**Background**

A company that runs room service in hotels and hospitals needs an enclosed food delivery robot: an upright machine on wheels that brings meals from the kitchen by corridor and lift, behind powered doors. It owns its fleet and pays for every repair.

**Goals**

- Two separate compartments, each for 15 kg and a half-size gastronorm container (325 × 265 mm) up to 190 mm high. A spilled bowl (0.3 litres) stays inside, even in an emergency stop.
- 1.2 m/s on the level. Fully loaded, it climbs 1:12 ramps and crosses 10 mm sills.
- Emergency stop to ISO 13850, standing within 0.75 m. Without power it holds on a ramp, yet one person can push it away.
- Doors open within 3 s, reach at most 100 mm beyond the face they close, and press a hand with at most 25 N. Locked, they withstand a pull of 100 N.
- 8 hours between charges.
- A touchscreen for standing guests.
- One technician with hand tools changes battery, drive wheel or laser scanner in 30 minutes.

**Constraints**

- At most 570 × 570 mm on the floor and 1,250 mm high, turning on the spot in a corridor of 800 mm.
- At most 60 kg empty, so that two people can lift it.
- The existing docks charge 25.6 V packs through two sprung pins, 40 mm apart and 135 mm above the floor, at the robot's rear.
- Indoor use; wiped daily with disinfectant.
- 1,000 robots a year. Works cost at most €5,000, with tools written off over 3,000 robots.
- The maker is a sheet-metal and assembly shop that buys its plastics in. It has one welder, and pays only for moulding tools with one slide at most.

The designer's answer:

**What ramps, lifts and soup ask for**

My first estimate is 48 kg empty. Adding up the pieces gives nearer 54 kg, so I work with 54 + 30 = 84 kg loaded. On a 1:12 ramp that pulls back with 84 × 9.81 × 0.083 = 68 N. On wheels of 140 mm this is 4.8 N m for the pair. The other cases are an emergency stop with liquid on board, somebody leaning on the head with 100 N, about what tips the loaded robot, and the foot of a ramp, where the floor bends under the robot.

**Turning in 800 mm, standing on six wheels**

The drive axle lies 12 mm behind the middle. The farthest corner of the 514 mm bumper then sweeps a circle of 680 mm. Drive wheels at the rear with castors in front would save two castors. With the axle 173 mm back, though, the circle grows to 945 mm, which the corridor rules out.

A middle axle needs castors at both ends. If all six wheels were rigid, the drive wheels would hang 166/12 × 161/327 = 7 mm clear at the foot of a ramp. So the body stands on four unsprung twin-wheel castors, and each drive wheel slides on two 14 mm rods, 10 mm down and 13 mm up. Sprung castors would also keep six wheels down, but the tall body would sink and rock with its load.

Two springs per wheel, compressed by 27 mm at 2.1 N/mm, give 113 N. Wheel and carrier add about 32 N, so each tyre presses with 145 N. The ramp needs a friction of 68/290 = 0.23 before rolling resistance, about 0.3 with it. The price is that this grip does not grow with the payload.

Bought hub motors give 3.2 N m each. The pair's 6.4 N m faces 4.8 for the ramp and about 1.2 for rolling. At 163 rpm they run 1.2 m/s. They need no gearbox, belt or extra bearings, which serves the cost limit. Their spring-applied brakes hold 4 N m each, 8 against 4.8. On the level they give 8/0.07 = 114 N, or 1.36 m/s², and stop the loaded robot in 0.53 m.

**A slot for the laser scanner through a load-bearing body**

On the head, the scanner would miss small children and low trolleys. Behind a window in the front, it would not see the dock. It therefore sits between base and cabin and looks out 249 to 275 mm above the floor, through a neck of black polycarbonate that passes infrared. Four 20 mm posts carry the cabin across this slot and hide about 21 degrees in all. A 100 N push at the head puts 100 × 0.87 / 0.279 / 2 = 156 N into each post, little for an M6 screw.

The base plate is 3 mm steel, low down where weight helps. With its five castor brackets it is the only weldment, as there is one welder. The frame above it is screwed: sawn 20 mm aluminium profile and laser-cut 4 mm aluminium decks. A 440 mm deck weighs about 2.1 kg this way, against 4.6 kg in 3 mm steel. With a limit of 60 kg, that settles it.

**Doors that step round the corner**

A leaf on a plain hinge would sweep about 225 mm into the corridor. A roller shutter stays close, but its tracks collect food. I hang each leaf on a four-bar linkage: a 58 mm crank and a 154 mm guide link, at top and bottom. The leaf steps forward, moves sideways and turns about 55 degrees. Its edge ends about 70 mm ahead of the cabin's face.

A worm gear motor of 1 N m turns the crank by 110 degrees at 48 degrees a second, in 2.3 s. Shutting against lips and seal should take 0.4 to 0.6 N m. A worm can't be pushed back, so a tolerance ring between motor and crank slips at 0.8 N m. Along its path that is 7 to 10 N at the leaf's meeting edge. Just before it shuts, it can be 14 N squarely between two leaves and 20 N at the side edge, which moves less; a ring of 1.5 N m would press there with 38 N. Between the leaf and the outer side of the opening behind it, though, it is still over 26 N.

That slip would also let a thief in, so a 6 mm solenoid bolt drops behind the upper guide link. A 100 N pull at the leaf's edge loads the bolt with about 140 N.

The leaf is alike at top and bottom, so the left one is the right one turned over. One tool makes all four leaves, which the cost limit asks for.

**A tub without seams**

Each compartment is one rotationally moulded polyethylene tub, 320 × 389 × 264 mm inside. A welded stainless tub would stand more abuse, but it costs more, and would queue for the only welder. The mouth is routed out at 300 × 228 mm, and its rubber lip leaves 284 × 212 mm for the container.

The sill is 25 mm high. In a loaded emergency stop the liquid piles up at 1.36/9.81, which leaves a wedge 180 mm long: 0.5 × 25 × 180 × 320 mm = 0.7 litres. Nearly empty, the robot brakes harder and nods, and about 0.35 litres stay in.

**Stopping it, and moving it when dead**

The red button at the upper rear has two channels, one for each of two relays in series. Either relay cuts wheels and doors, and the brakes fall on. Nothing closes again before a reset on the screen. A yellow knob at the rear lifts both brakes through Bowden cables, with or without power. Because it latches, a robot on a ramp could run away: a lever at hand height that brakes when let go must replace it. Its place, and its cables' way up past the scanner's slot, are to be worked out.

The bumper floats on eight rubber buffers. It switches after 2 mm and lands on the base plate after a little over 4 mm. That is far less than the stopping distance, so scanner and camera must do the real avoiding. A safety-rated scanner must open the stop relays itself. It costs more, needs a higher slot and sees only about 270 degrees, so the present one stays behind it to find the dock.

**Mouldings with one slide, sheet for the rest**

Over 3,000 robots, moulding tools pay for the visible covers. Thermoformed skins would need cheaper tools, but bosses and laps would have to be glued on. Most walls are 3 mm, with about 1 degree of draft. Each base shell has its openings in one wall, so a single slide forms them. The lid's hole for the stop button would need a slide of its own, so it is drilled in a jig.

**Leads, building and repair**

Two trunks of cable run up beside the tubs and part at keyed plugs on the base deck. Wheel leads leave the hubs inboard, with slack for the slides.

The chassis is built first, then closed by the base deck, which compresses the springs. Base covers, lower level, upper level and head follow. Tubs and rear covers go in from behind, and the battery last, from below.

For repair, four screws free the battery with its tray. A slack axle nut lets a drive wheel drop out through the base plate, once its leads and Bowden cable are off. With the lower tub out, plugged holes reach the front shell's four screws. The shell slides off forward, and after two more screws the scanner follows.

**Against the brief**

- Compartments: met; the container goes in end on, 265 × 190 mm through 284 × 212 mm, and 15 kg puts about 18 N on each of the floor's eight supports.
- Spill: met by calculation for liquid that lies steady against the sill, 0.35 litres at worst; the first surge, which the shut door's seal must hold back, is to be tested.
- Speed: met by calculation, 163 rpm on 140 mm wheels. Ramp: not yet shown for long climbs, since 6.0 of the rated 6.4 N m is too close with rolling only estimated. The peak of 12.8 N m covers short ones; the motors' heating on the longest ramp, with ballast, is to be worked out, and grip on wet floors to be tested.
- 10 mm sills: missed from rest. The loaded front castors carry about 330 N, and peak torque gives 183 N at a friction of 0.63, enough for 4 to 5 mm. Higher sills take a run-up, to be tested. From rest, 10 mm would need front wheels of about 160 mm, which don't fit; could the buyer put wedges there?
- Emergency stop: 0.53 m on the level, met by calculation where the floor gives a friction of 114/290 = 0.39 and relays and brakes act within 0.22/1.2 = 0.18 s, or 0.15 s with ballast, at 90 kg; that delay and wet floors are to be tested. Down a 1:12 ramp, (114 − 68)/84 = 0.55 m/s² would take 1.3 m from full speed, so the navigation computer slows the robot to 0.7 m/s before each ramp down on its map: 0.7² / (2 × 0.55) = 0.45 m, met by calculation at the same friction. With ballast, at 90 kg, (114 − 73)/90 = 0.46 m/s² then still stops it in under 0.6 m. The ISO 13850 assessment is still to come.
- Holding on a ramp: met, 8 against 4.8 N m, where the floor gives a friction of 0.23. Pushing by hand: about 20 N on the level, to be tested; on a ramp missed, since the latched knob lets the robot run away.
- Doors: 2.5 s with the bolt, and 70 mm, met. Hand force: met by calculation between the leaves, with 26 × 0.8 / 1.5 = 14 N, and at the side edge, with 38 × 0.8 / 1.5 = 20 N; that each clutch stays between the 0.6 N m for shutting and 25 × 1.5 / 38 = 0.99 N m is to be tested. Missed by the clutch alone at the outer side of the opening, with over 26 N just before a leaf shuts; whether the controller's current sensing opens the leaf soon enough is to be tested. That side needs a pressure-sensing strip that opens the leaf; its place beside the links and its wiring are to be worked out. Pull of 100 N: met by calculation for the bolt and the upper guide link, whose 10 × 4 mm waist is stressed more, with 86 × 59 / 67 = 76 of 235 MPa; how far the leaf's lower corner, which has no bolt, gives way is to be tested.
- 8 hours: to be tested. The 768 Wh pack allows 96 W; computers, sensors, lights and brakes take about 73 W. Of the 23 W left, rolling at full speed takes 17 × 1.2 = 20 W before losses, so the hours it can spend driving are to be worked out first.
- Touchscreen: met, 1.06 m high and sloped 30 degrees.
- Repair in 30 minutes: to be tested. Battery and wheel need the robot raised, so each technician is given a lifting stand that carries the base plate from below, with a strap round the cabin.
- Size: met, 514 × 514 × 1,105 mm; turning circle 680 mm, or about 760 mm for a 570 mm base with the same corner radius.
- Mass: met on paper, 48 to 54 kg; to be weighed.
- Dock: met; contacts 40 mm apart, 135 mm high.
- Disinfectant: to be tested; ABS and polycarbonate can craze under it.
- Cost: not costed, so the €5,000 isn't shown; parts, labour and each robot's share of the tools must be added up before release. Hub motors, shared tools and moulded tubs serve it.

Weak spots: the bumper protects only at a crawl. Empty, the robot nods some 3.5 degrees in an emergency stop, and a forward push of about 21 N at the head lifts its rear castors; a steady 54 × 9.81 × 0.134 / 1.1 = 65 N would tip it over. A small wheel under the front, 12 mm off the floor, catches it if it pitches. Even empty it must bear somebody leaning with 100 N, and misses that. Castors farther out in a base of up to 570 mm and low ballast up to 60 kg give only 60 × 9.81 × 0.162 / 1.1 = 87 N. So the castors stay, and small wheels like the front one go all round, at the edge of that base. Tilted onto them, with its centre of mass still 0.2 m behind, the ballasted robot bears 60 × 9.81 × 0.2 / 1.1 = 107 N, to be tested with the higher slot. Ramps then take (4.8 + 1.2) × 90 / 84 = 6.4 N m, all that the motors are rated for.

The model that follows doesn't yet have the hand lever, the safety-rated scanner with its higher slot, the sensing strip, or the wider base with its small wheels and ballast. All of them, and the buyer's answer on the wedges, hold up its release.

design.py (build123d, millimetres) builds the pieces and their assembly, and ends with product, the parts list, where each made piece names the folder of its shop programs. Its other words: bodies: what moves as one, the first standing still; joins: how the copies of a body hold; joints: a tree, each at 0 in the pose drawn; stops: copies that meet at the end of a range; loops: pins that close a linkage; couples: gears, screws, belts and cables; rolls: how it runs on the floor; springs: their two ends; cables: drawn only; order: each copy with the way it comes from, and how far; show: about six seconds of the product at work; along: threaded on before the wire is fixed; bends: pressed aside as the other moves; carries: the load of its use; yearly: how many are made in a year; spec: the ratings, loads, sizes and flows of such a product; drives: what moves each axis; tools: tool points with their payload. Part 1 of 4:

FILE: design.py
"""Enclosed food delivery robot: a base on four castors and two sprung, braked drive wheels, a lidar slot, two levels with powered doors, and a head with a touchscreen."""

import math
from functools import cache

from build123d import *


def polar(radius, angle, about=(0, 0)):
    return (about[0] + radius * math.cos(math.radians(angle)), about[1] + radius * math.sin(math.radians(angle)))


def pairs(*places):
    """Each place with its mirror image across x = 0."""
    return [(side * x, *rest) for x, *rest in places for side in (1, -1)]


def grid(x, y, about=(0, 0)):
    """The four corners at x and y from a middle."""
    return [(about[0] + a, about[1] + b) for a, b in pairs((x, -y), (x, y))]


# ---------------------------------------------------------------- skin
# A profile lists (half width, height) or (half width, height, radius); it runs round a square whose corner arcs share one centre.
WALL = 3  # of the mouldings
DRAFT = 1  # degrees
SEAM = 1.5
GATE_WELL = (6, 0.6)  # room for the gate's scar of the moulding that a piece lies on
BASE_CORNER = 178
SKIRT_Z, BUMPER_TOP, BASE_TOP = 39, 89, 249
BUMPER_PROFILE = [(257, SKIRT_Z), (256, BUMPER_TOP, 4), (246, BUMPER_TOP)]
SHELL_FOOT, SHOULDER_Z = BUMPER_TOP + SEAM, 216
SHELL_PROFILE = [(252, SHELL_FOOT), (242, SHOULDER_Z, 4), (215, BASE_TOP, 4), (BASE_CORNER, BASE_TOP)]
SHELL_LEAN = math.degrees(math.atan2(SHELL_PROFILE[0][0] - SHELL_PROFILE[1][0], SHOULDER_Z - SHELL_FOOT))
SHOULDER_LEDGE = 1.2  # the fine step round the shoulder
SPLIT_Y, SPLIT_LEAN, SPLIT_GAP = 40, 3, 1  # the seam across the base, at the top of the bumper
LAP = 6
SHELL_GATES = {-1: pairs((150, -165)), 1: pairs((125, 178))}  # under wells in the neck's floor
SONAR_D, SONAR_PITCH, SONAR_Z = 18, 33, 196
PANEL_W, PANEL_H, PANEL_R, PANEL_Z = 82, 40, 4, 135
PANEL_T, PANEL_LEDGE, PANEL_GAP = 1.5, 3, 0.5
NECK_CORNER, NECK_HALF, NECK_TOP = 160, 185, 275
NECK_WALL, NECK_FLOOR, NECK_COVE, NECK_OPENING, WINDOW_T = 2.5, 2, 1.2, 150, 2
NECK_PEG_D, NECK_PEGS = 3, pairs((182, -160), (182, 22))  # they steady the front neck's long sides in the front shell
WINDOW_HALF, MULLION, FRONT_PORT_END, SIDE_PORT = 85, 6, 164, (55, 127)
CABIN_CORNER, CABIN_HALF = 165, 225
CABIN_R = CABIN_HALF - CABIN_CORNER
LEVEL_Z, LEVEL_PITCH, LEAF_H = 297, 354, 312
LEVELS = [LEVEL_Z, LEVEL_Z + LEVEL_PITCH]
SIDE_SEAM_Y, EDGE_R = -143, 2.5
REAR_SEAM_ANGLE = 55  # round the rear corner
FLANGE_HALF = 196  # inner edge of the trims
TRIM_DROP = 19
TRIM_PROFILE = [(CABIN_HALF, -SEAM), (220, -TRIM_DROP, 12), (FLANGE_HALF, -TRIM_DROP)]
WAIST_FOOT, WAIST_TOP = LEVEL_Z + LEAF_H + SEAM, LEVELS[1] - TRIM_DROP
DIFFUSER_WALL = 2.5
TRIM_GATES, DIFFUSER_GATES = pairs((FLANGE_HALF + 4, 0)), [(s * (FLANGE_HALF + 4), s * 20) for s in (1, -1)]  # each faces a well in the other's flange
DIFFUSER_PROFILE = [(223, WAIST_FOOT), (208, WAIST_FOOT + 11, 10), (207.7, WAIST_TOP, 3.7), (FLANGE_HALF, WAIST_TOP)]
DIFFUSER_TOE = [(221.5, WAIST_FOOT), (221.4, WAIST_FOOT + 1.2)]  # a land in place of a feather edge
HEAD_CORNER, HEAD_HALF, BAND_FOOT, BAND_CREASE = 172, 241, LEVELS[1] + LEAF_H + SEAM, 986
BROW_LOW, BROW_HIGH, BROW_FLAT, BROW_END = 994, 1009, 168, 237  # the band rises across the front and the back
BAND_PROFILE = [(HEAD_HALF + 0.5, BROW_HIGH + 4), (HEAD_HALF, BAND_CREASE, 8), (234, BAND_FOOT + 7, 12), (CABIN_HALF - 2, BAND_FOOT, 4), (FLANGE_HALF, BAND_FOOT)]
LIGHT_LINE_H = 5
LIGHT_GUIDE_HALF = 226
CAMERA_D, CAMERA_Z, DOME_R, DOME_RISE, DOME_PROUD = 26, 985, 18, 3, 3  # the dome's centre lies over the camera's axis, so that it tucks in with the band
LENS_D, LENS_RISE, LENS_RING = 9, 4, 12
# The lid's Bezier sections, from its rim to a level patch inside the pod: each pole is a reach from the middle, a height, and a place along that side.
LID_WELL, LID_FALL = 1025, 0.5  # its height at the foot of the screen; the front corners fall early, with the band
LID_FRONT = [(HEAD_HALF, 1015, HEAD_CORNER), (240, 1018, HEAD_CORNER), (222, 1018, 160), (175, 1038, 135), (120, 1056, 115), (60, 1017, 100), (0, LID_WELL, 70)]
LID_SHOULDER = [(HEAD_HALF, 1000, -HEAD_CORNER), (240, 1004, -HEAD_CORNER), (228, 1010, -155), (200, 1040, -115), (170, 1048, -65), (140, 1018, -20), (100, LID_WELL, 20)]
LID_HIP = [(HEAD_HALF, 1000, HEAD_CORNER), (240, 1024, HEAD_CORNER), (228, 1026, 165), (200, 1029, 130), (170, 1032, 100), (140, 1032, 80), (100, LID_WELL, 60)]
LID_BACK = [(HEAD_HALF, 1015, HEAD_CORNER), (240, 1044, HEAD_CORNER), (228, 1052, 145), (200, 1060, 100), (165, 1068, 85), (130, 1090, 75), (80, LID_WELL, 50)]
SCREEN_SLOPE, SCREEN_Y, SCREEN_Z, SCREEN_W, SCREEN_H = 30, 40, 1062, 252, 136
BEZEL_HALF, BEZEL_HIGH, BEZEL_EDGE = 162, 93, 12
POD_FOOT_Z, POD_BACK_SLOPE, POD_FLANK_SLOPE, POD_HIP_R, POD_BLEND = 1011, 56, 62, 36, 6

# ---------------------------------------------------------------- holes
CLEAR = {2: 2.4, 3: 3.4, 4: 4.5, 5: 5.5, 6: 6.6, 10: 10.5}  # ISO 273 clearance holes
PITCH = {2: 0.4, 3: 0.5, 4: 0.7, 5: 0.8, 6: 1, 8: 1.25, 10: 1.5}  # ISO 261 coarse threads
DRILL_POINT, LEAD_IN = 0.6, 0.4  # length of a drill's point by its radius; chamfer of bores
CLINCH_NUT_D, CLINCH_POST_D = 5.4, {3: 4.2, 4: 7.1}
GROMMET_HOLE, GROMMET_BORE, GROMMET_RIM = 20, 15, 25
DRIVER_HOLE, DRIVER_PLUG = 10, (13, 1.2)  # a driver's way through a deck; the head of the plug that shuts it
DOWEL_D, DOWEL_L, DOWEL_DEPTH, DOWEL_HOLE = 3, 10, 7, 3.1  # spring pins ISO 8752, which place and clock the uprights

# ---------------------------------------------------------------- chassis
PLATE_Z, PLATE_T, PLATE_HALF = 40, 3, 249.5  # after 4.3 of stroke the bumper's wall lands on this edge, all round
PLATE_TOP = PLATE_Z + PLATE_T
BASE_DECK_Z, BASE_DECK_T, BASE_DECK_HALF = 229, 4, 208
BASE_DECK_TOP = BASE_DECK_Z + BASE_DECK_T
PROFILE, PROFILE_R, PROFILE_BORE, PROFILE_VOID, PROFILE_WALL = 20, 1.5, 5, 4.5, 1.7  # the frame's extrusion
END_THREAD, UPRIGHT_DOWEL = 16, 6.5  # depth of the M6 holes in pillars and posts; place of the pins in an upright's foot
PILLARS = pairs((84, -196), (84, 196), (165, -92))
FRONT_CASTORS, REAR_CASTORS = pairs((170, -174)), pairs((156, 153))
CASTOR_D, CASTOR_W, CASTOR_GAUGE, CASTOR_TRAIL, CASTOR_HUB = 75, 22, 46, 20, 42
CASTORS = FRONT_CASTORS + REAR_CASTORS
CASTOR_H, CASTOR_STEM, CASTOR_AXLE, CASTOR_OPENING = 92, 20, 8, 132  # M10 stem
LEAD_D, LEAD_W, LEAD_Y, LEAD_LIFT = 65, 20, -205, 12  # the lead wheel hangs clear of carpets; it meets a high sill first, and catches the robot if it pitches forward
LEAD_SCREW_X, LEAD_OPENING = 20, (56, 72)
BRACKET_SPAN, BRACKET_W, BRACKET_TAB, BRACKET_T, BRACKET_R = 140, 40, 20, 4, 10  # castor bracket
CASTOR_POST_FLATS, CASTOR_POST_THREAD = 19, 19
BUFFER_D, BUFFER_H, BUFFER_STUD = 15, 30, 6
SPLICE_X, SPLICE_PITCH, SPLICE_W = 239, 50, 16  # ties the bumper's halves into one ring, on the two buffers at each seam
END_BUFFERS, SEAM_BUFFERS = pairs((85, -230), (85, 230)), grid(SPLICE_X, SPLICE_PITCH / 2, (0, SPLIT_Y))
BUFFERS = END_BUFFERS + SEAM_BUFFERS
SWITCH_HALF, SWITCH_PITCH, SWITCH_T = 238, 9.5, 6.4  # a switch's body stands 4.2 inside the plate's edge
LEVER_L, LEVER_ANGLE = 40, 11.7  # the lever lies on the bumper's plain wall, and switches after 2 of the stroke
END_SWITCHES, FLANK_SWITCHES = pairs((110, -SWITCH_HALF), (110, SWITCH_HALF)), grid(SWITCH_HALF, 110, (0, 2))  # one of each for a corner
CLIFF_D, CLIFF_L, CLIFF_SENSORS = 8, 40, pairs((131, -238))  # M8 x 1; they look down, ahead of the front castors
SHELL_SCREWS = pairs((40, -160), (120, -160), (100, 177.5), (145, 177.5))
SHELL_FEET, FOOT_L, POST_ROOM, BAY_BACK = pairs((185.5, 0), (185.5, 75)), 30, 12.5, 171.5

# ---------------------------------------------------------------- drive wheels; the body stands on its four castors, and springs press each wheel on the floor with 145 N
WHEEL_D, WHEEL_W, WHEEL_X = 140, 44, 200
AXLE_Y, AXLE_Z = 12, WHEEL_D / 2
AXLE_D, AXLE_FLATS, AXLE_OUT, AXLE_BORE, HUB_GAP = 14, 12, 15, 9, 18  # M14 x 1.5
BRAKE_D, BRAKE_GAP, BRAKE_LEAD_R = 84, 1, 36
CAM_RING, BRAKE_LEVER_Z, BRAKE_LEVER_T, BRAKE_LEVER_L, BRAKE_LEVER_SWING = 76, 7.5, 3, 58, 12  # the brake's hand release: a cam ring with a lever
BRAKE_LUG_X, BRAKE_LUG_T, BOWDEN_D, BOWDEN_R = 29, 6, 5, 35  # the stop of its Bowden cable, and that cable's tightest bend
RELEASE_Z, RELEASE_D, RELEASE_L, RELEASE_PORT, RELEASE_KNOB, RELEASE_TURN = 196, 22, 30, 20, (30, 9), 90  # M22 x 1; the knob at the rear that frees both brakes
WEB_X = WHEEL_X - WHEEL_W / 2 - HUB_GAP
WHEEL_OPENING, BRAKE_OPENING, NUT_OPENING = (52, 146, 12), (40, 90, 6), (60, 60, 6)  # with its nut slack, a wheel drops out through the base plate
DROOP, BUMP = 10, 13  # a wheel's travel down and up
ROD_X, ROD_Y, ROD_D, ROD_PLAY = 134, 54, 14, 0.08  # the two guide rods of a wheel
GUIDE_BUSH = (ROD_D, 16, 6, 22)  # bore, outside, length, flange
WEB_T, WEB_HALF, WEB_REACH, WEB_WINDOW = 5, 68, 40, [(10, 28, 6), (48, 82, 6)]  # the wheel's carrier; heights count from the axle
FORK_L, FORK_HALF, FORK_ROOT = 18, 22, 18  # the fork that takes the axle
SPRING_D, SPRING_WIRE, SPRING_COILS, SPRING_FREE = 19, 1.8, 10, 79  # 2.1 N/mm, and 57 N as fitted
DROOP_STOPS, BUMP_STOPS = grid(130, 34, (0, AXLE_Y)), pairs((ROD_X, AXLE_Y))
ARCH_X, ARCH_HALF, ARCH_H, ARCH_FOOT, ARCH_SCREWS = (172, 226), 77, 115, (22, 18), grid(215, 88, (0, AXLE_Y))  # 5 clear of the tyre at the top of its travel
SPACER_H = 20  # hexagon standoffs and rubber stops

# ---------------------------------------------------------------- supply and electronics
SHEET_T = 1.5
BATTERY, BATTERY_Y, BATTERY_SOCKET_Z = (170, 228, 115), -44, 45
BATTERY_PLUG, HATCH_GAP, TRAY, TRAY_Y, TRAY_R = (44, 11, 14), 1.5, (220, 254, 2), -41, 30
BATTERY_PAD, PAD_SQUEEZE = (60, 150, 6), 2
GUARD_H = BATTERY[2] - PLATE_T + BATTERY_PAD[2] - PAD_SQUEEZE
GUARD_L, GUARD_FOOT, GUARD_LIP, GUARD_TONGUE = 170, 20, 24, 50
TRAY_SCREWS, GUARD_SCREWS = grid(99, 70, (0, BATTERY_Y)), pairs((99, BATTERY_Y))  # all go into nuts on the guard's feet
GUARD_X = BATTERY[0] / 2 + 0.5 + SHEET_T
CLIP, HARNESS_CLIP = (4.8, 5), (8, 7)  # bore, and its height over the base
CLIP_Y, CLIP_Z = 35, {"brake": 113, "motor": 127, "encoder": 141}  # the wheels' leads, on the guard's walls
HARNESS_X, HARNESS_Y, FLANK_LEAD_X = 87, (-85, -25), 206  # the bumper's and the cliff sensors' leads, on the shelf and on the castor brackets
DRIVE, DRIVE_Y, DRIVE_HOLES = (150, 97, 31), 133, (70, 35)
SOCKET_H = 6  # the sockets of a unit are listed by their place on its face and their cable's diameter
DRIVE_SOCKETS = {"supply": (40, 5, 7), "CAN": (12, -13, 4), "stop": (56, -12, 3), "motor": (50, -31, 4.5), "encoder": (25, -41, 3.5)}  # x and y on the top; the last two on both sides
SHELF_Z, SHELF_HALF, SHELF_LIP, SHELF_TAB, SHELF_SCREW_Z = 168, 97, 12, 22, 181
SHELF_TOP = SHELF_Z + SHEET_T
COMPUTER, COMPUTER_Y, COMPUTER_HOLES = (130, 130, 45), -95, (73, 45)
COMPUTER_SOCKETS = {"supply": (-20, 12, 4), "CAN": (45, 24, 4), "lidar": (0, 32, 4), "speaker": (-33, 26, 2.5), "Ethernet": (-58, 36, 5), "camera": (58, 36, 4)}  # x and z on the back
BOARD_T, BOARD_R, BOARD_HOLE, BOARD_POST, PLUG_Z = 1.6, 3, 3.2, 8, 4
POWER_BOARD, POWER_BOARD_Y, POWER_BOARD_HOLES = (180, 130), 100, [*grid(84, 59), (16, 59), (0, -59)]
POWER_SOCKETS = {"battery": (-90, 38), "head": (-90, 5), "pack data": (-90, -23), "drive": (90, 38), "stop button": (90, 18), "doors": (90, 4.5), "drive stop": (90, -23), "charge": (0, 65),
                 "release": (30, 65), "button": (-42, -65), "computer": (-20, -65),
                 "brake": (90, -10), "front bumper": (57, -65), "cliff": (71, -65), "rear bumper": (51, 65)}  # on the board's edge; the last four on both sides
DOOR_BOARD, DOOR_BOARD_Y, DOOR_BOARD_HOLES, DOOR_BOARD_POST = (130, 80), -124, grid(46, 34), 10
DOOR_SOCKETS = {"trunk in": (0, 40), "trunk out": (27, 40), "light": (-27, 40), "motor": (65, -24), "lock": (65, -9), "shut": (65, 20), "open": (65, 4)}  # the last four on both sides
POWER_PEGS = [(3, [(-84.9, 5), (84.9, 4.5), (84.9, 18), (-20, -59.9)]), (2.4, [(-59.6, 43)])]  # Micro-Fit 3.0 sockets and the fuse holder
DOOR_PEGS = [(3, [(0, 34.9), (27, 34.9)])]  # Micro-Fit 3.0 sockets
LIDAR_Y, LIDAR_W, LIDAR_H, LIDAR_HOLES, LIDAR_LEAD_Y = -105, 77, 39, 31, -8
LIDAR_PLATE, LIDAR_TONGUE, LIDAR_PLATE_SCREWS, LIDAR_PILOT = (82, 2), (58, -205), pairs((19, -195)), 6  # the plate on which it slides out to the front
SPEAKER_AT, SPEAKER_W, SPEAKER_HOLES, SPEAKER_CONE = (0, 214), 40, 16.5, 34
GRILLE_D, GRILLE = 8, [SPEAKER_AT, *[polar(12, 60 * k, SPEAKER_AT) for k in range(6)]]
CONTACT, CONTACT_X, CONTACT_POCKET = (32, 28, 1.5), 20, 1
CLAMP_PLATE = (90, 26, 3)
BUTTON_D = 16  # thread of the power and stop buttons

# ---------------------------------------------------------------- cabin frame
DECK_T, DECK_HALF, DECK_SINK = 4, 220, 1
DECK_WINDOW, DECK_WINDOW_Y = (250, 230, 30), 50  # lightens the middle deck, under the liner
DECKS = [LEVEL_Z + k * LEVEL_PITCH - DECK_SINK - DECK_T for k in range(3)]
UPRIGHT_X, FRONT_Y, REAR_Y = 184, -112, 160
UPRIGHTS = pairs((UPRIGHT_X, FRONT_Y), (UPRIGHT_X, REAR_Y))
UPRIGHT_FOOT = DECKS[0] + DECK_T
POST_D, POSTS = 20, pairs((165, FRONT_Y), (165, 167))
ANGLE_LEG, ANGLE_T, ANGLE_HOLE = 25, 5, 15
ANGLE_SCREWS = pairs((UPRIGHT_X, FRONT_Y + PROFILE / 2 + ANGLE_HOLE), (UPRIGHT_X, REAR_Y - PROFILE / 2 - ANGLE_HOLE))
TRIM_SCREWS = pairs((90, -187), (187, -20), (187, 70), (90, 187))
TRIM_HOLE = 5.2  # wide, since the mouldings' shrinkage moves holes that are 415 apart
TRUNK_X, TRUNK_BASE_X, TRUNK_Y = 180, 168, 108
TRUNK_SOCKET, TRUNK_PLUG = (20, 16), (18, 16)  # M20 x 1; across, and how far they stand under and over the base deck's top
COVER_BOSS_Z, REAR_CUP_Z = 76, 46  # from the middle of a level
RIB_T, RIB_H = 1.7, 5
FLOOR_T, FLOOR_HALF, FLOOR_FRONT, FLOOR_BACK = 2, 160, -191, 216
FLOOR_Z = SPACER_H - DECK_SINK
FLOOR_SCREWS, FLOOR_RESTS = pairs((120, 210)), pairs((105, -105), (150, -50), (150, 110))
FLOOR_TAB, LINER_SCREW_X, LINER_SCREW_Z = (180, 56), 75, 45  # the plate's upstand, and the liner's two screws, which lie higher than its sill
LINER_WALL, LINER_HALF, LINER_R, LINER_EDGE, LINER_HEEL = 3, 163, 20, 6, 14  # radii along it, round its front and round its back
LINER_FRONT, LINER_BACK = -202, 193
BEAD_R, BEAD_DEPTH, BEAD_X, BEAD_Y, BEAD_START = 20, 2.5, 54, 45, 40  # they stiffen the walls, and are runners for a tray
LINER_H = LEAF_H / 2 - FLOOR_Z - FLOOR_T
MOUTH, MOUTH_R, MOUTH_Z = (300, 228), 12, 7  # the liner's opening; its sill, 25 high, keeps 0.7 litres in the tub in a full stop
SEAL_BARB, SEAL_SQUEEZE = 0.8, 2  # the seal is pushed into the mouth; a shut leaf bends its lip by that much
RIM, RIM_Y, RIM_HALF = [(-3, 0), (3, 0), (3, 2), (1, 4), (-1, 4), (-3, 2)], -180, 217  # the dam across a deck, under the links
LED_HALF, LED_W, LED_T = 203.5, 5, 1.5

# ---------------------------------------------------------------- doors; heights count from the nearer end of a level
SHAFT_AT, PIVOT_AT = (180, -148), (156, -90)
CRANK_L, CRANK_SHUT, DOOR_SWING = 58, 242, 110
GUIDE_LINK_L, GUIDE_LINK_SHUT, GUIDE_LINK_OPEN = 154, 224, 276
CRANK_PIN, GUIDE_PIN = polar(CRANK_L, CRANK_SHUT, SHAFT_AT), polar(GUIDE_LINK_L, GUIDE_LINK_SHUT, PIVOT_AT)
LINK_Z, LINK_T, LINK_EYE, LINK_WAIST, CRANK_EYE = 6, 4, 18, 10, 24
CRANK_FLANK = 90 - math.degrees(math.asin((CRANK_EYE - LINK_EYE) / 2 / CRANK_L))
DOOR_STOP_D, DOOR_STOP_L, SHUT_STOP_AT, OPEN_STOP_AT = CLINCH_POST_D[4], 16, 80, 30  # the posts at both ends of the travel
SHUT_STOP = polar((LINK_WAIST + DOOR_STOP_D) / 2, GUIDE_LINK_SHUT - 90, polar(SHUT_STOP_AT, GUIDE_LINK_SHUT, PIVOT_AT))
OPEN_STOP = polar(OPEN_STOP_AT, CRANK_SHUT + DOOR_SWING + CRANK_FLANK - 90, polar((CRANK_EYE + DOOR_STOP_D) / 2, CRANK_SHUT + DOOR_SWING + CRANK_FLANK, SHAFT_AT))
PIN_D, PIN_L, PIN_THREAD = 5, 6, 8
LOCK_D, LOCK_L, LOCK_NOSE, BOLT_D, BOLT_STROKE, BOLT_PLAY, LOCK_REACH = 16, 34, 10, 6, 4.5, 0.6, 95  # M10 x 0.75; the bolt stands behind the upper guide link of a shut leaf
LOCK_AT = polar((LINK_WAIST + BOLT_D) / 2 + BOLT_PLAY, GUIDE_LINK_SHUT + 90, polar(LOCK_REACH, GUIDE_LINK_SHUT, PIVOT_AT))
LINK_BUSH = (PIN_D, 7, 5, 11)  # bore, outside, length, flange
HUB_D, HUB_L, HUB_SPIGOT, HUB_FLAT, HUB_COLLAR, HUB_PRESS, HUB_STEP, HUB_SCREW = 18, 24, 15, 6.5, 11, 0.05, 10, 18
CLUTCH_D, CLUTCH_L, CLUTCH_PRESS = 10, 8, 0.04  # a tolerance ring 10 x 8, whose waves press on bore and sleeve
SLEEVE_D, SLEEVE_L, SLEEVE_COLLAR, SLEEVE_PLAY = 9, 9, (12, 1), 0.05
SHAFT_D, JOURNAL_D, SHAFT_END, SHAFT_FLAT, SHAFT_PLAY = 10, 8, 18, 0.5, 0.03
BEARING_D, BEARING_W, BEARING_FLANGE = 22, 7, (25, 1.5)  # F608
BEARING_Z = LINK_Z + HUB_L
HOUSING_D, HOUSING_L, HOUSING_SCREW = 30, 24, 6
HOUSING_BORE = BEARING_D - 0.01  # M7
HOUSING_Z = BEARING_Z + BEARING_FLANGE[1] + HOUSING_L / 2
CARRIER_T, CARRIER_X, CARRIER_Y, CARRIER_REACH, CARRIER_Z = 3, (32, 166), -214, 27, LINK_Z + LINK_BUSH[2] + 0.2
LEAF_BOSSES = [(x, z) for x in (48, 159) for z in (-130, 0, 130)]
LEAF_SCREWS = [(x, z) for x, z in LEAF_BOSSES if x > MOUTH[0] / 2 or z]  # those that lie outside the seal
DOOR_LINER_H, DOOR_LINER_T = 272, 2
LIP = [(2, 0), (7, 0), (7, 2), (2, 2), (0, 4), (-1, 3)]  # the foam lips of a leaf and of its liner; shut, their slanted tongues bend each other back by 1
BRIDGE_Z, BRIDGE_T, BRIDGE_HALF, BRIDGE_FRONT, BRIDGE_BACK, BRIDGE_LIP, BRIDGE_LIP_HALF = LEAF_H - LINK_Z + 1, 3, 200, -178, -74, 20, 170
GEARBOX, GEARBOX_END, GEARBOX_HOLES, MOTOR_D, MOTOR_L = (46, 32, 25), 14.5, [(x, y) for x in (-25, 8) for y in (-9, 9)], 24.4, 31
MOTOR_SHAFT_D, MOTOR_SHAFT_OUT, MOTOR_TAIL, WORM_WHEEL_D, WORM_WHEEL_W = 6, 12, 8, 20, 6
ARM_SCREW, ARM_EYE, ARM_FLOAT, MOTOR_WINDOW = (78, -142), 15, 3, (41, 26)  # the torque arm's one screw, and the bridge's window under the gearbox
SENSOR_D, SENSOR_L = 5, 22  # M5 x 0.5
SHUT_SENSOR_AT, OPEN_SENSOR_AT = 110, 30  # along the guide link; the first lies at its trailing edge, and loses it when the leaf is 3 ajar
SENSORS = [polar((LINK_WAIST - SENSOR_D) / 2, GUIDE_LINK_SHUT - 90, polar(SHUT_SENSOR_AT, GUIDE_LINK_SHUT, PIVOT_AT)), polar(OPEN_SENSOR_AT, GUIDE_LINK_OPEN, PIVOT_AT)]

# ---------------------------------------------------------------- head
HEAD_DECK_HALF, HEAD_DECK_TOP = 212, DECKS[2] + DECK_T
HEAD_DECK_WINDOWS = [((64, 200), pairs((124, -20))), ((150, 44), [(0, -106)])]  # they lighten the top
LID_SCREWS = pairs((24, -188), (186, -55), (160, 188))
LID_GATES = pairs((233, 0, BROW_LOW + LIGHT_LINE_H))  # posts inside the rim, clear of the light line
CAMERA_CASE, CAMERA_Y, CAMERA_SCREWS = (32, 24, 30), -200, pairs((11, -194))
SCREEN_CASE, SCREEN_SINK, SCREEN_VESA = (270, 156, 8), 5.5, 75  # VESA 75
GLASS, GLASS_Y = (SCREEN_W - 1, SCREEN_H - 3), -1  # the cover glass, whose black border frames an active area of 223 x 125
GASKET_W, GASKET_T = 6, 4  # the lid squeezes it to 2.5
STAND_T, STAND_HALF, STAND_TOP, STAND_FOOT, STAND_SCREWS = 3, 80, 52, -68, pairs((60, -56))
GUSSET_FRONT, GUSSET_BACK = -50, 40  # the stand's side walls start there on its slope
PLAYER, PLAYER_Y, PLAYER_HOLES = (110, 80, 16), 100, (61, 30)  # the screen's computer
PLAYER_SOCKETS = {"supply": (-1, -12, 4), "Ethernet": (-1, 11, 5), "screen": (1, 5, 5)}  # the side, and y on it
PLAYER_SOCKET_Z, PLAYER_ANTENNA_X = 10, 30
VENTS = [(7 * k, 229) for k in range(-8, 9)]  # under the back of the head band
LEAD_HOLE, LIGHT_LEAD = 9, (-170, 10)
ANTENNA, ANTENNAS = (80, 16, 6), pairs((90, -150))
STOP_DOWN = 37  # the stop button, down the back of the pod


# ---------------------------------------------------------------- shared shapes
ON = (Align.CENTER, Align.CENTER, Align.MIN)
UNDER = (Align.CENTER, Align.CENTER, Align.MAX)
UP, DOWN, ACROSS, ALONG, FORWARD = (0, 0, 1), (0, 0, -1), (1, 0, 0), (0, 1, 0), (0, -1, 0)
FAR = 700
ARC_POLE = 4 * (math.sqrt(2) - 1) / 3
SCREEN_PLANE = Plane((0, SCREEN_Y, SCREEN_Z), (1, 0, 0), Vector(0, 0, 1).rotate(Axis.X, SCREEN_SLOPE))
POD_BACK = Plane(SCREEN_PLANE.from_local_coords((0, BEZEL_HIGH, 0)), (1, 0, 0), Vector(0, 0, 1).rotate(Axis.X, -POD_BACK_SLOPE))
POD_FLANKS = [Plane(SCREEN_PLANE.from_local_coords((s * BEZEL_HALF, 0, 0)), SCREEN_PLANE.y_dir, SCREEN_PLANE.z_dir.rotate(Axis((0, 0, 0), SCREEN_PLANE.y_dir), s * POD_FLANK_SLOPE)) for s in (1, -1)]
SPLIT_PLANE = Plane((0, SPLIT_Y, BUMPER_TOP), (1, 0, 0), Vector(0, 1, math.tan(math.radians(SPLIT_LEAN))))
WALL_PLANES = {end: Plane((0, end * SHELL_PROFILE[0][0], SHELL_FOOT), (-end, 0, 0), Vector(0, end, 0).rotate(Axis.X, end * SHELL_LEAN)) for end in (-1, 1)}
PANEL_PLANES = {end: wall.shift_origin(wall.from_local_coords((0, PANEL_Z - SHELL_FOOT))) for end, wall in WALL_PLANES.items()}
RELEASE_PLANE = WALL_PLANES[1].shift_origin(WALL_PLANES[1].from_local_coords((0, RELEASE_Z - SHELL_FOOT)))
STOP_PLANE = POD_BACK.shift_origin(POD_BACK.from_local_coords((0, STOP_DOWN)))
SONARS = [Plane(WALL_PLANES[-1].from_local_coords(p), ACROSS, FORWARD).location for p in pairs((SONAR_PITCH / 2, SONAR_Z - SHELL_FOOT))]


def outline(points, plane=Plane.XY):
    """A closed face through the points; a third number rounds that corner."""
    with BuildSketch(plane) as sketch:
        with BuildLine():
            Polyline(*[p[:2] for p in points], close=True)
        make_face()
        for p in points:
            if len(p) > 2 and p[2] > 0:
                fillet(sketch.vertices().sort_by_distance((*p[:2], 0))[0], p[2])
    return sketch.sketch


def beside(line, distance):
    """The open line moved to its left; its ends stay on their level, or on their upright if the line ends level."""
    points = [Vector(*p[:2]) for p in line]
    ways = [(b - a).normalized() for a, b in zip(points, points[1:])]
    moved = []
    for k, point in enumerate(points):
        a, b = ways[max(k - 1, 0)], ways[min(k, len(ways) - 1)]
        shift = Vector(-a.Y - b.Y, a.X + b.X) * (distance / (1 + a.dot(b)))
        if k in (0, len(ways)) and abs(a.Y) > 0.1:
            shift = Vector(-distance / a.Y, 0)
        radius = max(line[k][2] - math.copysign(1, a.cross(b).Z) * distance, 0) if len(line[k]) > 2 else 0
        moved.append(((point + shift).X, (point + shift).Y, radius))
    return moved


def strip(line, thickness):
    """The section of a wall or a bent sheet that lies to the left of the line."""
    return [*line, *beside(line, thickness)[::-1]]


def ring(section, corner, stretch=0):
    """The closed section carried round a square with round corners; stretch lengthens it both ways along y."""
    with BuildPart() as half:
        for turn, shift, length in ((0, (0, stretch), corner + stretch), (90, (0, stretch), corner)):
            place = Pos(*shift) * Rot(0, 0, turn)
            face = outline(section, Plane(place * Plane.XZ.offset(-corner).location))
            extrude(face, amount=2 * length, dir=Vector(0, -1, 0).rotate(Axis.Z, turn))
            revolve(face, Axis((place * Pos(corner, corner)).position, (0, 0, 1)), 90)
    with BuildPart() as whole:
        with PolarLocations(0, 2):
            add(half.part)
    return whole.part


def filled(profile, corner, stretch=0):
    """The solid inside an open profile."""
    low, high = sorted((profile[0][1], profile[-1][1]))
    closed = [*profile, *[(corner, p[1]) for p in (profile[-1], profile[0]) if p[0] > corner]]
    with BuildPart() as solid:
        add(ring(closed, corner, stretch))
        with Locations((0, 0, low)):
            Box(2 * corner, 2 * (corner + stretch), high - low, align=ON)
    return solid.part


def facing(point, way, along=None):
    """The place at point whose z axis points that way."""
    return Plane(origin=point, x_dir=along, z_dir=way).location


def post(d, height, draft=DRAFT / 2):
    """A drafted boss or core pin, d across at z = 0 and wider toward z = height."""
    with BuildPart() as cone:
        Cone(d / 2, d / 2 + height * math.tan(math.radians(draft)), height, align=ON)
    return cone.part


def blind_thread(d, depth):
    """A tapped hole down from z = 0, on its tap drill that goes two pitches further."""
    core, floor = (d - PITCH[d]) / 2, -depth - 2 * PITCH[d]
    with BuildPart() as hole:
        revolve(outline([(0, 0), (d / 2, 0), (d / 2, -depth), (core, -depth), (core, floor), (0, floor - core * DRILL_POINT)], Plane.XZ), Axis.Z)
    return hole.part


def gate_wells(places, z, way=UP):
    """The dimples that take the gates' scars, in a face at that height which looks that way."""
    across, deep = GATE_WELL
    return [facing((x, y, z), way) * Pos(0, 0, -deep) * post(across, deep, 30) for x, y in places]


def rib(length, height=RIB_H + 1):
    """A drafted rib along x that stands on z = 0, with its root sunk into the wall."""
    with BuildPart() as blade:
        with BuildSketch():
            Rectangle(length, RIB_T)
        extrude(amount=height, taper=DRAFT)
    return blade.part


def tabs(places, half, z, width=16):
    """Flat tabs from a flange at that half width to each screw."""
    with BuildSketch(Plane.XY.offset(z)) as sketch:
        for x, y in places:
            root = (math.copysign(half, x), y) if abs(x) > abs(y) else (x, math.copysign(half, y))
            with Locations((x, y)):
                Circle(width / 2)
            with Locations(((x + root[0]) / 2, (y + root[1]) / 2)):
                Rectangle(abs(root[0] - x) or width, abs(root[1] - y) or width)
    return sketch.sketch


def holes(*patterns):
    """The sketch of round holes: each pattern is a diameter and its places."""
    with BuildSketch() as sketch:
        for d, places in patterns:
            with Locations(*places):
                Circle(d / 2)
    return sketch.sketch


def under_brow(lift=0):
    """All that lies below the head band's upper edge, raised by lift."""
    low, high, third = BROW_LOW + lift, BROW_HIGH + lift, (BROW_END - BROW_FLAT) / 3
    with BuildPart() as solid:
        with BuildSketch(Plane.XZ):
            with BuildLine():
                Line((-BROW_FLAT, high), (BROW_FLAT, high))
                for s in (1, -1):
                    Bezier((s * BROW_FLAT, high), (s * (BROW_FLAT + third), high), (s * (BROW_END - third), low), (s * BROW_END, low))
                Polyline((BROW_END, low), (FAR, low), (FAR, 0), (-FAR, 0), (-FAR, low), (-BROW_END, low))
            make_face()
        extrude(amount=FAR, both=True)
    return solid.part


@cache
def lid_dome(depth):
    """The lid without its pod, as a solid whose faces lie depth below the outside: front, sides and back, and four corners that blend them."""
    def section(poles, turn):
        line = [(*moved[:2], pole[2]) for pole, moved in zip(poles, beside([pole[:2] for pole in poles], depth))]
        line = [(HEAD_HALF - depth + 0.4, BROW_LOW - 5 - depth, line[0][2]), (HEAD_HALF - depth, line[0][1] - depth, line[0][2]), *line[1:]]
        return [Vector(along, turn * reach, z) if turn else Vector(reach, along, z) for reach, z, along in line]

    def left(row):
        return [Vector(-p.X, p.Y, p.Z) for p in row]

    def corner(end, side, early):
        a, b = end + Vector(ARC_POLE * (side.X - end.X), 0), side + Vector(0, ARC_POLE * (end.Y - side.Y))
        return [end, (end + a * 3) / 4, (a + b) / 2 + Vector(0, 0, early * (b.Z - a.Z)), (side + b * 3) / 4, side]

    front, shoulder, hip, back = section(LID_FRONT, -1), section(LID_SHOULDER, 0), section(LID_HIP, 0), section(LID_BACK, 1)
    flank = [[a, a + Vector(0, (b.Y - a.Y) / 3), b - Vector(0, (b.Y - a.Y) / 3), b] for a, b in zip(shoulder, hip)]
    nets = [flank, [corner(a, b, LID_FALL) for a, b in zip(front, shoulder)], [corner(a, b, 0) for a, b in zip(back, hip)]]
    nets += [[left(row) for row in net] for net in nets] + [[[a, b] for a, b in zip(end, left(end))] for end in (front, back)]
    faces = [Face.make_bezier_surface(rows) for net in nets for rows in (net[:2], net[1:])]
    return Solid(Shell(faces + [Face(Wire([Edge.make_bezier(*net[k]) for net in nets])) for k in (0, -1)])).fix()


@cache
def pod_body(depth):
    """The screen pod, as a solid whose faces lie depth below the outside."""
    with BuildPart() as pod:
        with Locations((0, 0, POD_FOOT_Z - depth)):
            Box(FAR, FAR, FAR, align=ON)
        for face in (SCREEN_PLANE, POD_BACK, *POD_FLANKS):
            split(bisect_by=face.offset(-depth), keep=Keep.BOTTOM)
        hips = pod.faces().sort_by(Axis.Y)[-1].edges().group_by(Axis.Z)[1]
        fillet(hips, POD_HIP_R - depth)
        rim = pod.faces().filter_by(SCREEN_PLANE).edges().group_by(Axis.Z)[1:]
        fillet([edge for group in rim for edge in group], BEZEL_EDGE - depth)
    return pod.part


@cache
def lid_body(depth):
    """Dome and pod, blended where they meet."""
    with BuildPart() as body:
        add(lid_dome(depth))
        add(pod_body(depth))
        fillet(new_edges(lid_dome(depth), pod_body(depth), combined=body.part), POD_BLEND + depth)
    return body.part


def screen_window():
    with BuildPart() as window:
        with BuildSketch(SCREEN_PLANE):
            RectangleRounded(SCREEN_W, SCREEN_H, 2)
        extrude(amount=2 * WALL, dir=(0, 0, 1), both=True)
    return window.part


# ---------------------------------------------------------------- mouldings of the base
def bumper_seats(end):
    """Where the bosses of the front (-1) or rear (1) bumper stand: on a buffer, or on the splice over it."""
    seats = [(x, y, PLATE_TOP + BUFFER_H + SHEET_T * ((x, y) in SEAM_BUFFERS)) for x, y in BUFFERS]
    return [seat for seat in seats if (seat[1] - SPLIT_Y) * end > 0]


def bumper_half(end):
    """The front (-1) or rear (1) bumper. Spliced into a ring, they float on eight rubber buffers; their wall works the switches and stops on the base plate."""
    buffers, flange = [seat[:2] for seat in bumper_seats(end)], BUMPER_TOP - WALL
    with BuildPart() as bumper:
        add(ring(strip(BUMPER_PROFILE, WALL), BASE_CORNER))
        split(bisect_by=SPLIT_PLANE.offset(end * SPLIT_GAP / 2), keep=Keep.TOP if end > 0 else Keep.BOTTOM)
        extrude(tabs(buffers, BUMPER_PROFILE[-1][0] + 2, flange, 22), amount=WALL)
        for x, y, seat in bumper_seats(end):
            with Locations((x, y, seat)):
                add(post(BUFFER_D, flange - seat, DRAFT))
            with Locations((x, y, seat + WALL)):
                add(post(BUFFER_D - 5, BUMPER_TOP - seat, DRAFT), mode=Mode.SUBTRACT)
        extrude(holes((CLEAR[4], buffers)), amount=BUMPER_TOP, mode=Mode.SUBTRACT)
    return bumper.part


def make_front_bumper():
    return bumper_half(-1)


def make_rear_bumper():
    return bumper_half(1)


def make_bumper_splice():
    with BuildPart() as splice:
        with BuildSketch():
            SlotCenterToCenter(SPLICE_PITCH, SPLICE_W, rotation=90)
            add(holes((CLEAR[4], [(0, side * SPLICE_PITCH / 2) for side in (1, -1)])), mode=Mode.SUBTRACT)
        extrude(amount=SHEET_T)
    return splice.part


@cache
def shell_body(depth):
    return filled(beside(SHELL_PROFILE, depth), BASE_CORNER)


def shoulder_ledge():
    riser, high = SHELL_PROFILE[1][0] - SHOULDER_LEDGE, 4 * SHOULDER_LEDGE
    return ring([(riser, SHOULDER_Z), (riser + high, SHOULDER_Z), (riser + high, SHOULDER_Z + high), (riser - high * math.tan(math.radians(SHELL_LEAN)), SHOULDER_Z + high)], BASE_CORNER)


def shell_ports(end):
    """The rebated window of the front panel or the charging carrier, and the holes of the ultrasonic pair or the brake release."""
    level = 1 / math.cos(math.radians(SHELL_LEAN))
    with BuildPart() as ports:
        with BuildSketch(PANEL_PLANES[end]):
            RectangleRounded(PANEL_W, PANEL_H, PANEL_R)
        extrude(amount=PANEL_T * level, dir=(0, -end, 0))
        with BuildSketch(PANEL_PLANES[end]):
            RectangleRounded(PANEL_W - 2 * PANEL_LEDGE, PANEL_H - 2 * PANEL_LEDGE, PANEL_R - 2)
        extrude(amount=WALL * level, dir=(0, -end, 0))
        if end < 0:
            with Locations(*SONARS):
                Cylinder(SONAR_D / 2, 4 * WALL)
            split(bisect_by=WALL_PLANES[end].offset(-WALL), keep=Keep.TOP)
        else:
            with BuildSketch(RELEASE_PLANE):
                Circle(RELEASE_D / 2 + 0.3)
            extrude(amount=WALL * level, dir=(0, -end, 0))
    return ports.part


def lidar_bay(back):
    """The opening for the lidar, the posts and the trunks, which reaches as far back as that; what is cut by it slides off past the posts."""
    post_x, post_y = POSTS[2]
    with BuildSketch() as sketch:
        with Locations((0, -NECK_OPENING)):
            Rectangle(2 * post_x, NECK_OPENING + back, align=(Align.CENTER, Align.MIN))
        for side in (1, -1):
            SlotCenterPoint((side * post_x, (post_y + POST_ROOM - NECK_OPENING) / 2), (side * post_x, post_y), 2 * POST_ROOM)
    return sketch.sketch

def base_shell(end):
    """The front (-1) or rear (1) shell; the front one's lip runs under the rear one. With four screws out, each slides off past the posts, and takes its half of the neck along."""
    screws, feet = ([(x, y) for x, y in places if (y - SPLIT_Y) * end > 0] for places in (SHELL_SCREWS, SHELL_FEET))
    with BuildPart() as lap:
        add(shell_body(WALL / 2 - end * 0.1))
        split(bisect_by=SPLIT_PLANE.offset(LAP + end * SPLIT_GAP / 2), keep=Keep.BOTTOM)
    with BuildPart() as shell:
        add(shell_body(0))
        add(shoulder_ledge(), mode=Mode.SUBTRACT)
        split(bisect_by=SPLIT_PLANE.offset(end * SPLIT_GAP / 2), keep=Keep.TOP if end > 0 else Keep.BOTTOM)
        add(lap.part, mode=Mode.SUBTRACT if end > 0 else Mode.ADD)
        add(shell_body(WALL), mode=Mode.SUBTRACT)
        with Locations(*[(x, y, BASE_DECK_TOP) for x, y in screws]):
            add(post(8.5, BASE_TOP - WALL - BASE_DECK_TOP))
        with Locations(*[facing((x, y, BASE_TOP - WALL + 1), DOWN, ALONG) for x, y in feet]):
            add(rib(FOOT_L, BASE_TOP - WALL + 1 - BASE_DECK_TOP))
        extrude(lidar_bay(BAY_BACK), amount=FAR, mode=Mode.SUBTRACT)
        if end < 0:
            with Locations(*[(x, y, BASE_TOP) for x, y in NECK_PEGS]):
                Cylinder(NECK_PEG_D / 2 + 0.15, WALL, align=UNDER, mode=Mode.SUBTRACT)
        with Locations(*[facing((x, y, BASE_TOP), DOWN) for x, y in screws]):
            add(post(CLEAR[4], BASE_TOP - BASE_DECK_TOP), mode=Mode.SUBTRACT)
        add(shell_ports(end), mode=Mode.SUBTRACT)
    return shell.part


def make_front_shell():
    return base_shell(-1)


def make_rear_shell():
    return base_shell(1)


def panel_blank():
    with BuildPart() as panel:
        with BuildSketch():
            RectangleRounded(PANEL_W - 2 * PANEL_GAP, PANEL_H - 2 * PANEL_GAP, PANEL_R - PANEL_GAP)
        extrude(amount=-PANEL_T)
        chamfer(panel.edges().group_by(Axis.Z)[-1], 0.5)
        with BuildSketch():
            RectangleRounded(PANEL_W - 2 * (PANEL_LEDGE + PANEL_GAP), PANEL_H - 2 * (PANEL_LEDGE + PANEL_GAP), PANEL_R - 2)
        extrude(amount=-WALL)
    return panel.part


def make_front_panel():
    with BuildPart() as panel:
        add(panel_blank())
        Hole(BUTTON_D / 2 + 0.1)
    return panel.part


def make_charging_carrier():
    with BuildPart() as carrier:
        add(panel_blank())
        with BuildSketch():
            with Locations(*pairs((CONTACT_X, 0))):
                RectangleRounded(CONTACT[0] + 0.4, CONTACT[1] + 0.4, 3.2)
        extrude(amount=-CONTACT_POCKET, mode=Mode.SUBTRACT)
        with Locations(*pairs((CONTACT_X, 0))):
            Hole(CLEAR[4] / 2)
    return carrier.part


def make_clamp_plate():
    """Lies behind the shell's wall; the button's nut or the contacts' nuts draw the panel against it."""
    with BuildPart() as plate:
        with BuildSketch():
            RectangleRounded(*CLAMP_PLATE[:2], 4)
            add(holes((BUTTON_D + 0.4, [(0, 0)]), (CLEAR[4], pairs((CONTACT_X, 0)))), mode=Mode.SUBTRACT)
        extrude(amount=CLAMP_PLATE[2])
    return plate.part


def make_charging_contact():
    with BuildPart() as contact:
        with BuildSketch():
            RectangleRounded(*CONTACT[:2], 3)
            Circle(2, mode=Mode.SUBTRACT)
        extrude(amount=CONTACT[2])
    return contact.part


NECK_SILL = BASE_TOP + NECK_FLOOR
NECK_LEAN = (NECK_TOP - NECK_SILL) * math.tan(math.radians(DRAFT))
NECK_INNER = NECK_HALF - NECK_WALL - NECK_LEAN


def neck_half(end):
    """The front (-1) or rear (1) half; the side ports lie between them. Their black plastic passes infrared, so the lidar scans all round but for the posts and trunks."""
    port = (FRONT_PORT_END - WINDOW_HALF - MULLION, 20)
    with BuildPart() as neck:
        add(filled([(NECK_HALF, BASE_TOP), (NECK_HALF - NECK_LEAN, NECK_TOP)], NECK_CORNER))
        add(filled([(NECK_INNER, NECK_SILL, NECK_COVE), (NECK_INNER + NECK_LEAN, NECK_TOP)], NECK_CORNER), mode=Mode.SUBTRACT)
        with BuildSketch(Plane.XY.offset(NECK_SILL)):
            with Locations((0, -NECK_HALF), (0, NECK_HALF)):  # flat windows face the way ahead and the dock
                Rectangle(2 * WINDOW_HALF, 20)
            with Locations(*pairs((FRONT_PORT_END - port[0] / 2, -NECK_HALF))):
                Rectangle(*port)
            with Locations(*pairs((NECK_HALF, sum(SIDE_PORT) / 2))):
                Rectangle(20, SIDE_PORT[1] - SIDE_PORT[0])
        extrude(amount=NECK_TOP - BASE_TOP, taper=-DRAFT, mode=Mode.SUBTRACT)
        extrude(lidar_bay(NECK_OPENING), amount=NECK_SILL, mode=Mode.SUBTRACT)
        extrude(holes((CLEAR[4], SHELL_SCREWS)), amount=NECK_SILL, mode=Mode.SUBTRACT)
        add(gate_wells(SHELL_GATES[end], BASE_TOP, DOWN), mode=Mode.SUBTRACT)
        with Locations(*[(x, y, BASE_TOP) for x, y in NECK_PEGS]):
            Cone(NECK_PEG_D / 2 - 0.2, NECK_PEG_D / 2, WALL, align=UNDER)
        split(bisect_by=Plane((0, SIDE_PORT[end > 0], 0), ACROSS, (0, end, 0)))
    return neck.part


def make_front_neck():
    return neck_half(-1)


def make_rear_neck():
    return neck_half(1)


def make_lidar_window():
    """Its lower corners are notched over the cove of the neck's wall."""
    half, high = WINDOW_HALF + MULLION - 0.5, NECK_TOP - NECK_SILL - 0.5
    with BuildPart() as window:
        with BuildSketch():
            RectangleRounded(2 * half, high, 1)
            with Locations(*pairs((half, high / 2))):
                RectangleRounded(2 * MULLION, 2 * NECK_COVE, 0.5, mode=Mode.SUBTRACT)
        extrude(amount=WINDOW_T)
    return window.part


# ---------------------------------------------------------------- mouldings of the cabin
def dish(profile, corner, floor, deck):
    """A trim or the head band: a wall with a flange, and bosses that reach up to the deck."""
    with BuildPart() as trim:
        add(ring(strip(profile[::-1], WALL), corner))
        extrude(tabs(TRIM_SCREWS, FLANGE_HALF + 1, floor), amount=WALL)
        with Locations(*[facing((x, y, deck), (0, 0, -1)) for x, y in TRIM_SCREWS]):
            add(post(TRIM_HOLE + 4.2, deck - floor - WALL))
        with Locations(*[facing((x, y, floor), (0, 0, 1)) for x, y in TRIM_SCREWS]):
            add(post(TRIM_HOLE, deck - floor), mode=Mode.SUBTRACT)
    return trim.part


def make_trim_ring():
    with BuildPart() as trim:
        add(dish(TRIM_PROFILE, CABIN_CORNER, -TRIM_DROP, -DECK_SINK - DECK_T))
        add(gate_wells(DIFFUSER_GATES, -TRIM_DROP, DOWN), mode=Mode.SUBTRACT)
    return trim.part


def make_diffuser():
    with BuildPart() as diffuser:
        add(ring([*DIFFUSER_TOE, *strip(DIFFUSER_PROFILE, DIFFUSER_WALL)[1:]], CABIN_CORNER))
        extrude(tabs(TRIM_SCREWS, FLANGE_HALF + 1, WAIST_TOP), amount=-DIFFUSER_WALL)
        extrude(holes((TRIM_HOLE, TRIM_SCREWS)), amount=FAR, mode=Mode.SUBTRACT)
        add(gate_wells(TRIM_GATES, WAIST_TOP), mode=Mode.SUBTRACT)
    return diffuser.part


LEAF_END = SIDE_SEAM_Y - SEAM / 2
LEAF_PLAN = [(SEAM / 2, -CABIN_HALF), (CABIN_HALF - (LEAF_END + CABIN_HALF) * math.tan(math.radians(DRAFT)), -CABIN_HALF, CABIN_R), (CABIN_HALF, LEAF_END)]
INNER_HALF = CABIN_HALF - WALL
LEAF_TIP, LEAF_TAPER = 2.6, 3.5  # the wall at the side seam, and the lean of its inner face, on which the mould shuts
LEAF_INSIDE = [(SEAM / 2, -INNER_HALF), (CABIN_HALF - LEAF_TIP - (LEAF_END + INNER_HALF) * math.tan(math.radians(LEAF_TAPER)), -INNER_HALF, CABIN_R - WALL), (CABIN_HALF - LEAF_TIP, LEAF_END)]
BACK_WALL = [(CABIN_HALF, -LEAF_H / 2, EDGE_R), (CABIN_HALF, LEAF_H / 2, EDGE_R), (INNER_HALF, LEAF_H / 2), (INNER_HALF, -LEAF_H / 2)]
SEAM_ARC = math.degrees(SEAM / 2 / CABIN_R)


def make_door_leaf():
    """Alike at top and bottom, so that the left leaf is the right one turned over."""
    inside = Plane((0, -INNER_HALF - 1, 0), (1, 0, 0), (0, 1, 0))
    columns, rows = sorted({x for x, _ in LEAF_BOSSES}), sorted({z for _, z in LEAF_BOSSES})
    with BuildPart() as leaf:
        extrude(outline([*LEAF_PLAN, *LEAF_INSIDE[::-1]]), amount=LEAF_H / 2, both=True)
        with BuildLine(mode=Mode.PRIVATE) as face_line:
            FilletPolyline(*[p[:2] for p in LEAF_PLAN], radius=CABIN_R)
        fillet([e for e in leaf.faces().filter_by(Axis.Z).edges() if face_line.line.distance_to(((e @ 0.5).X, (e @ 0.5).Y, 0)) < 0.01], EDGE_R)
        with Locations(*[inside.location * Pos(90, z) for z in rows]):
            add(rib(160))
        with Locations(*[inside.location * Pos(x, 0) * Rot(0, 0, 90) for x in (12, *columns)]):
            add(rib(LEAF_H - 24))
        with Locations(*[facing((x, CARRIER_Y, z), (0, -1, 0)) for x, z in LEAF_BOSSES]):
            add(post(6, INNER_HALF + CARRIER_Y))
            Cone(1.2, 1.1, INNER_HALF + CARRIER_Y + 0.8, align=ON, mode=Mode.SUBTRACT)
    return leaf.part


def make_door_lip():
    with BuildPart() as lip:
        extrude(outline(LIP), amount=DOOR_LINER_H / 2, both=True)
    return lip.part


def make_door_liner():
    """The leaf's smooth inner skin, which shuts on the seal. It lies on the carrier, under the leaf's screws."""
    with BuildPart() as liner:
        with BuildSketch():
            with Locations((SEAM / 2, 0)):
                RectangleRounded(CARRIER_X[1] - SEAM / 2, DOOR_LINER_H, 2, align=(Align.MIN, Align.CENTER))
            add(holes((3.2, LEAF_SCREWS)), mode=Mode.SUBTRACT)
        extrude(amount=DOOR_LINER_T)
    return liner.part


def make_side_cover():
    """Screwed from inside through both uprights; alike on both sides."""
    front, seat = SIDE_SEAM_Y + SEAM / 2, UPRIGHT_X + PROFILE / 2
    inside = Plane((INNER_HALF + 1, (FRONT_Y + REAR_Y) / 2, 0), (0, 1, 0), (-1, 0, 0))
    with BuildPart() as cover:
        section = outline(BACK_WALL, Plane.XZ.offset(-CABIN_CORNER))
        extrude(section, amount=CABIN_CORNER - front, dir=(0, -1, 0))
        revolve(section, Axis((CABIN_CORNER, CABIN_CORNER, 0), (0, 0, 1)), REAR_SEAM_ANGLE - SEAM_ARC)
        with Locations(*[inside.location * Pos(0, z) for z in (-COVER_BOSS_Z, COVER_BOSS_Z)]):
            add(rib(REAR_Y - FRONT_Y))
        with Locations(*[inside.location * Pos(y - inside.origin.Y, 0) * Rot(0, 0, 90) for y in (FRONT_Y, REAR_Y)]):
            add(rib(LEAF_H - 24))
        with Locations(*[facing((seat, y, z), (1, 0, 0)) for y in (FRONT_Y, REAR_Y) for z in (-COVER_BOSS_Z, COVER_BOSS_Z)]):
            add(post(8.4, INNER_HALF - seat))
            Cone(1.7, 1.45, INNER_HALF - seat, align=ON, mode=Mode.SUBTRACT)
    return cover.part


REAR_CUP_SEAT = REAR_Y + PROFILE / 2
REAR_CUPS = pairs((UPRIGHT_X, REAR_CUP_SEAT, -REAR_CUP_Z), (UPRIGHT_X, REAR_CUP_SEAT, REAR_CUP_Z))


def rear_cover_body(depth):
    with BuildPart() as solid:
        with BuildSketch():
            RectangleRounded(2 * (CABIN_HALF - depth), 2 * (CABIN_HALF - depth), CABIN_R - depth)
        extrude(amount=LEAF_H, both=True)
    return solid.part


def make_rear_cover():
    """Four sunk screws take it off for service."""
    with BuildPart() as cups:
        with Locations(*[facing(p, (0, 1, 0)) for p in REAR_CUPS]):
            add(post(13, CABIN_R, DRAFT))
        add(rear_cover_body(WALL / 2), mode=Mode.INTERSECT)
    with BuildPart() as cover:
        section = outline(BACK_WALL, Plane((CABIN_CORNER, 0, 0), (0, 1, 0), (1, 0, 0)))
        extrude(section, amount=CABIN_CORNER, dir=(-1, 0, 0))
        revolve(section, Axis((CABIN_CORNER, CABIN_CORNER, 0), (0, 0, -1)), 90 - REAR_SEAM_ANGLE - SEAM_ARC)
        mirror(about=Plane.YZ)
        add(cups.part)
        with Locations(*[facing((0, INNER_HALF + 1, z), (0, -1, 0), (1, 0, 0)) for z in (-130, -REAR_CUP_Z, REAR_CUP_Z, 130)]):
            add(rib(2 * CABIN_CORNER))
        with Locations(*[facing(p, (0, 1, 0)) for p in REAR_CUPS]):
            Cylinder(CLEAR[4] / 2, WALL, align=ON, mode=Mode.SUBTRACT)
            with Locations((0, 0, WALL)):
                add(post(9, CABIN_R, DRAFT), mode=Mode.SUBTRACT)
    return cover.part


LINER_L = LINER_BACK - LINER_FRONT
LINER_SCREWS = pairs((LINER_SCREW_X, LINER_SCREW_Z - LINER_H))


def liner_body(depth):
    """The shut liner with its front on z = 0, as a solid whose faces lie depth below the outside."""
    out = BEAD_R - BEAD_DEPTH
    with BuildPart() as bead:
        Cylinder(BEAD_R + depth, LINER_L, align=UNDER)
        Sphere(BEAD_R + depth, arc_size1=0, align=ON)
    with BuildPart() as body:
        with BuildSketch(Plane.XY.offset(-depth)):
            RectangleRounded(2 * (LINER_HALF - depth), 2 * (LINER_H - depth), LINER_R - depth)
        extrude(amount=2 * depth - LINER_L)
        fillet(body.edges().group_by(Axis.Z)[0], LINER_HEEL - depth)
        fillet(body.edges().group_by(Axis.Z)[-1], LINER_EDGE - depth)
        with Locations(*[(x, y, -BEAD_START) for x, y in grid(BEAD_X, LINER_H + out) + grid(LINER_HALF + out, BEAD_Y)]):
            add(bead.part, mode=Mode.SUBTRACT)
        with Locations(*[facing((x, 0, -LINER_L - out), ALONG) for x in (BEAD_X, -BEAD_X)]):
            Cylinder(BEAD_R + depth, FAR, mode=Mode.SUBTRACT)
    return body.part


def make_liner():
    """A compartment's washable tub, in one piece and without a seam. Its front carries the seal, and its sill holds a spill and stops what slides."""
    with BuildPart() as liner:
        add(liner_body(0))
        add(liner_body(LINER_WALL), mode=Mode.SUBTRACT)
        with BuildSketch():
            with Locations((0, MOUTH_Z)):
                RectangleRounded(*MOUTH, MOUTH_R)
        extrude(amount=-LINER_WALL, mode=Mode.SUBTRACT)
        extrude(holes((CLEAR[4], LINER_SCREWS)), amount=-LINER_L, mode=Mode.SUBTRACT)
    return liner.part
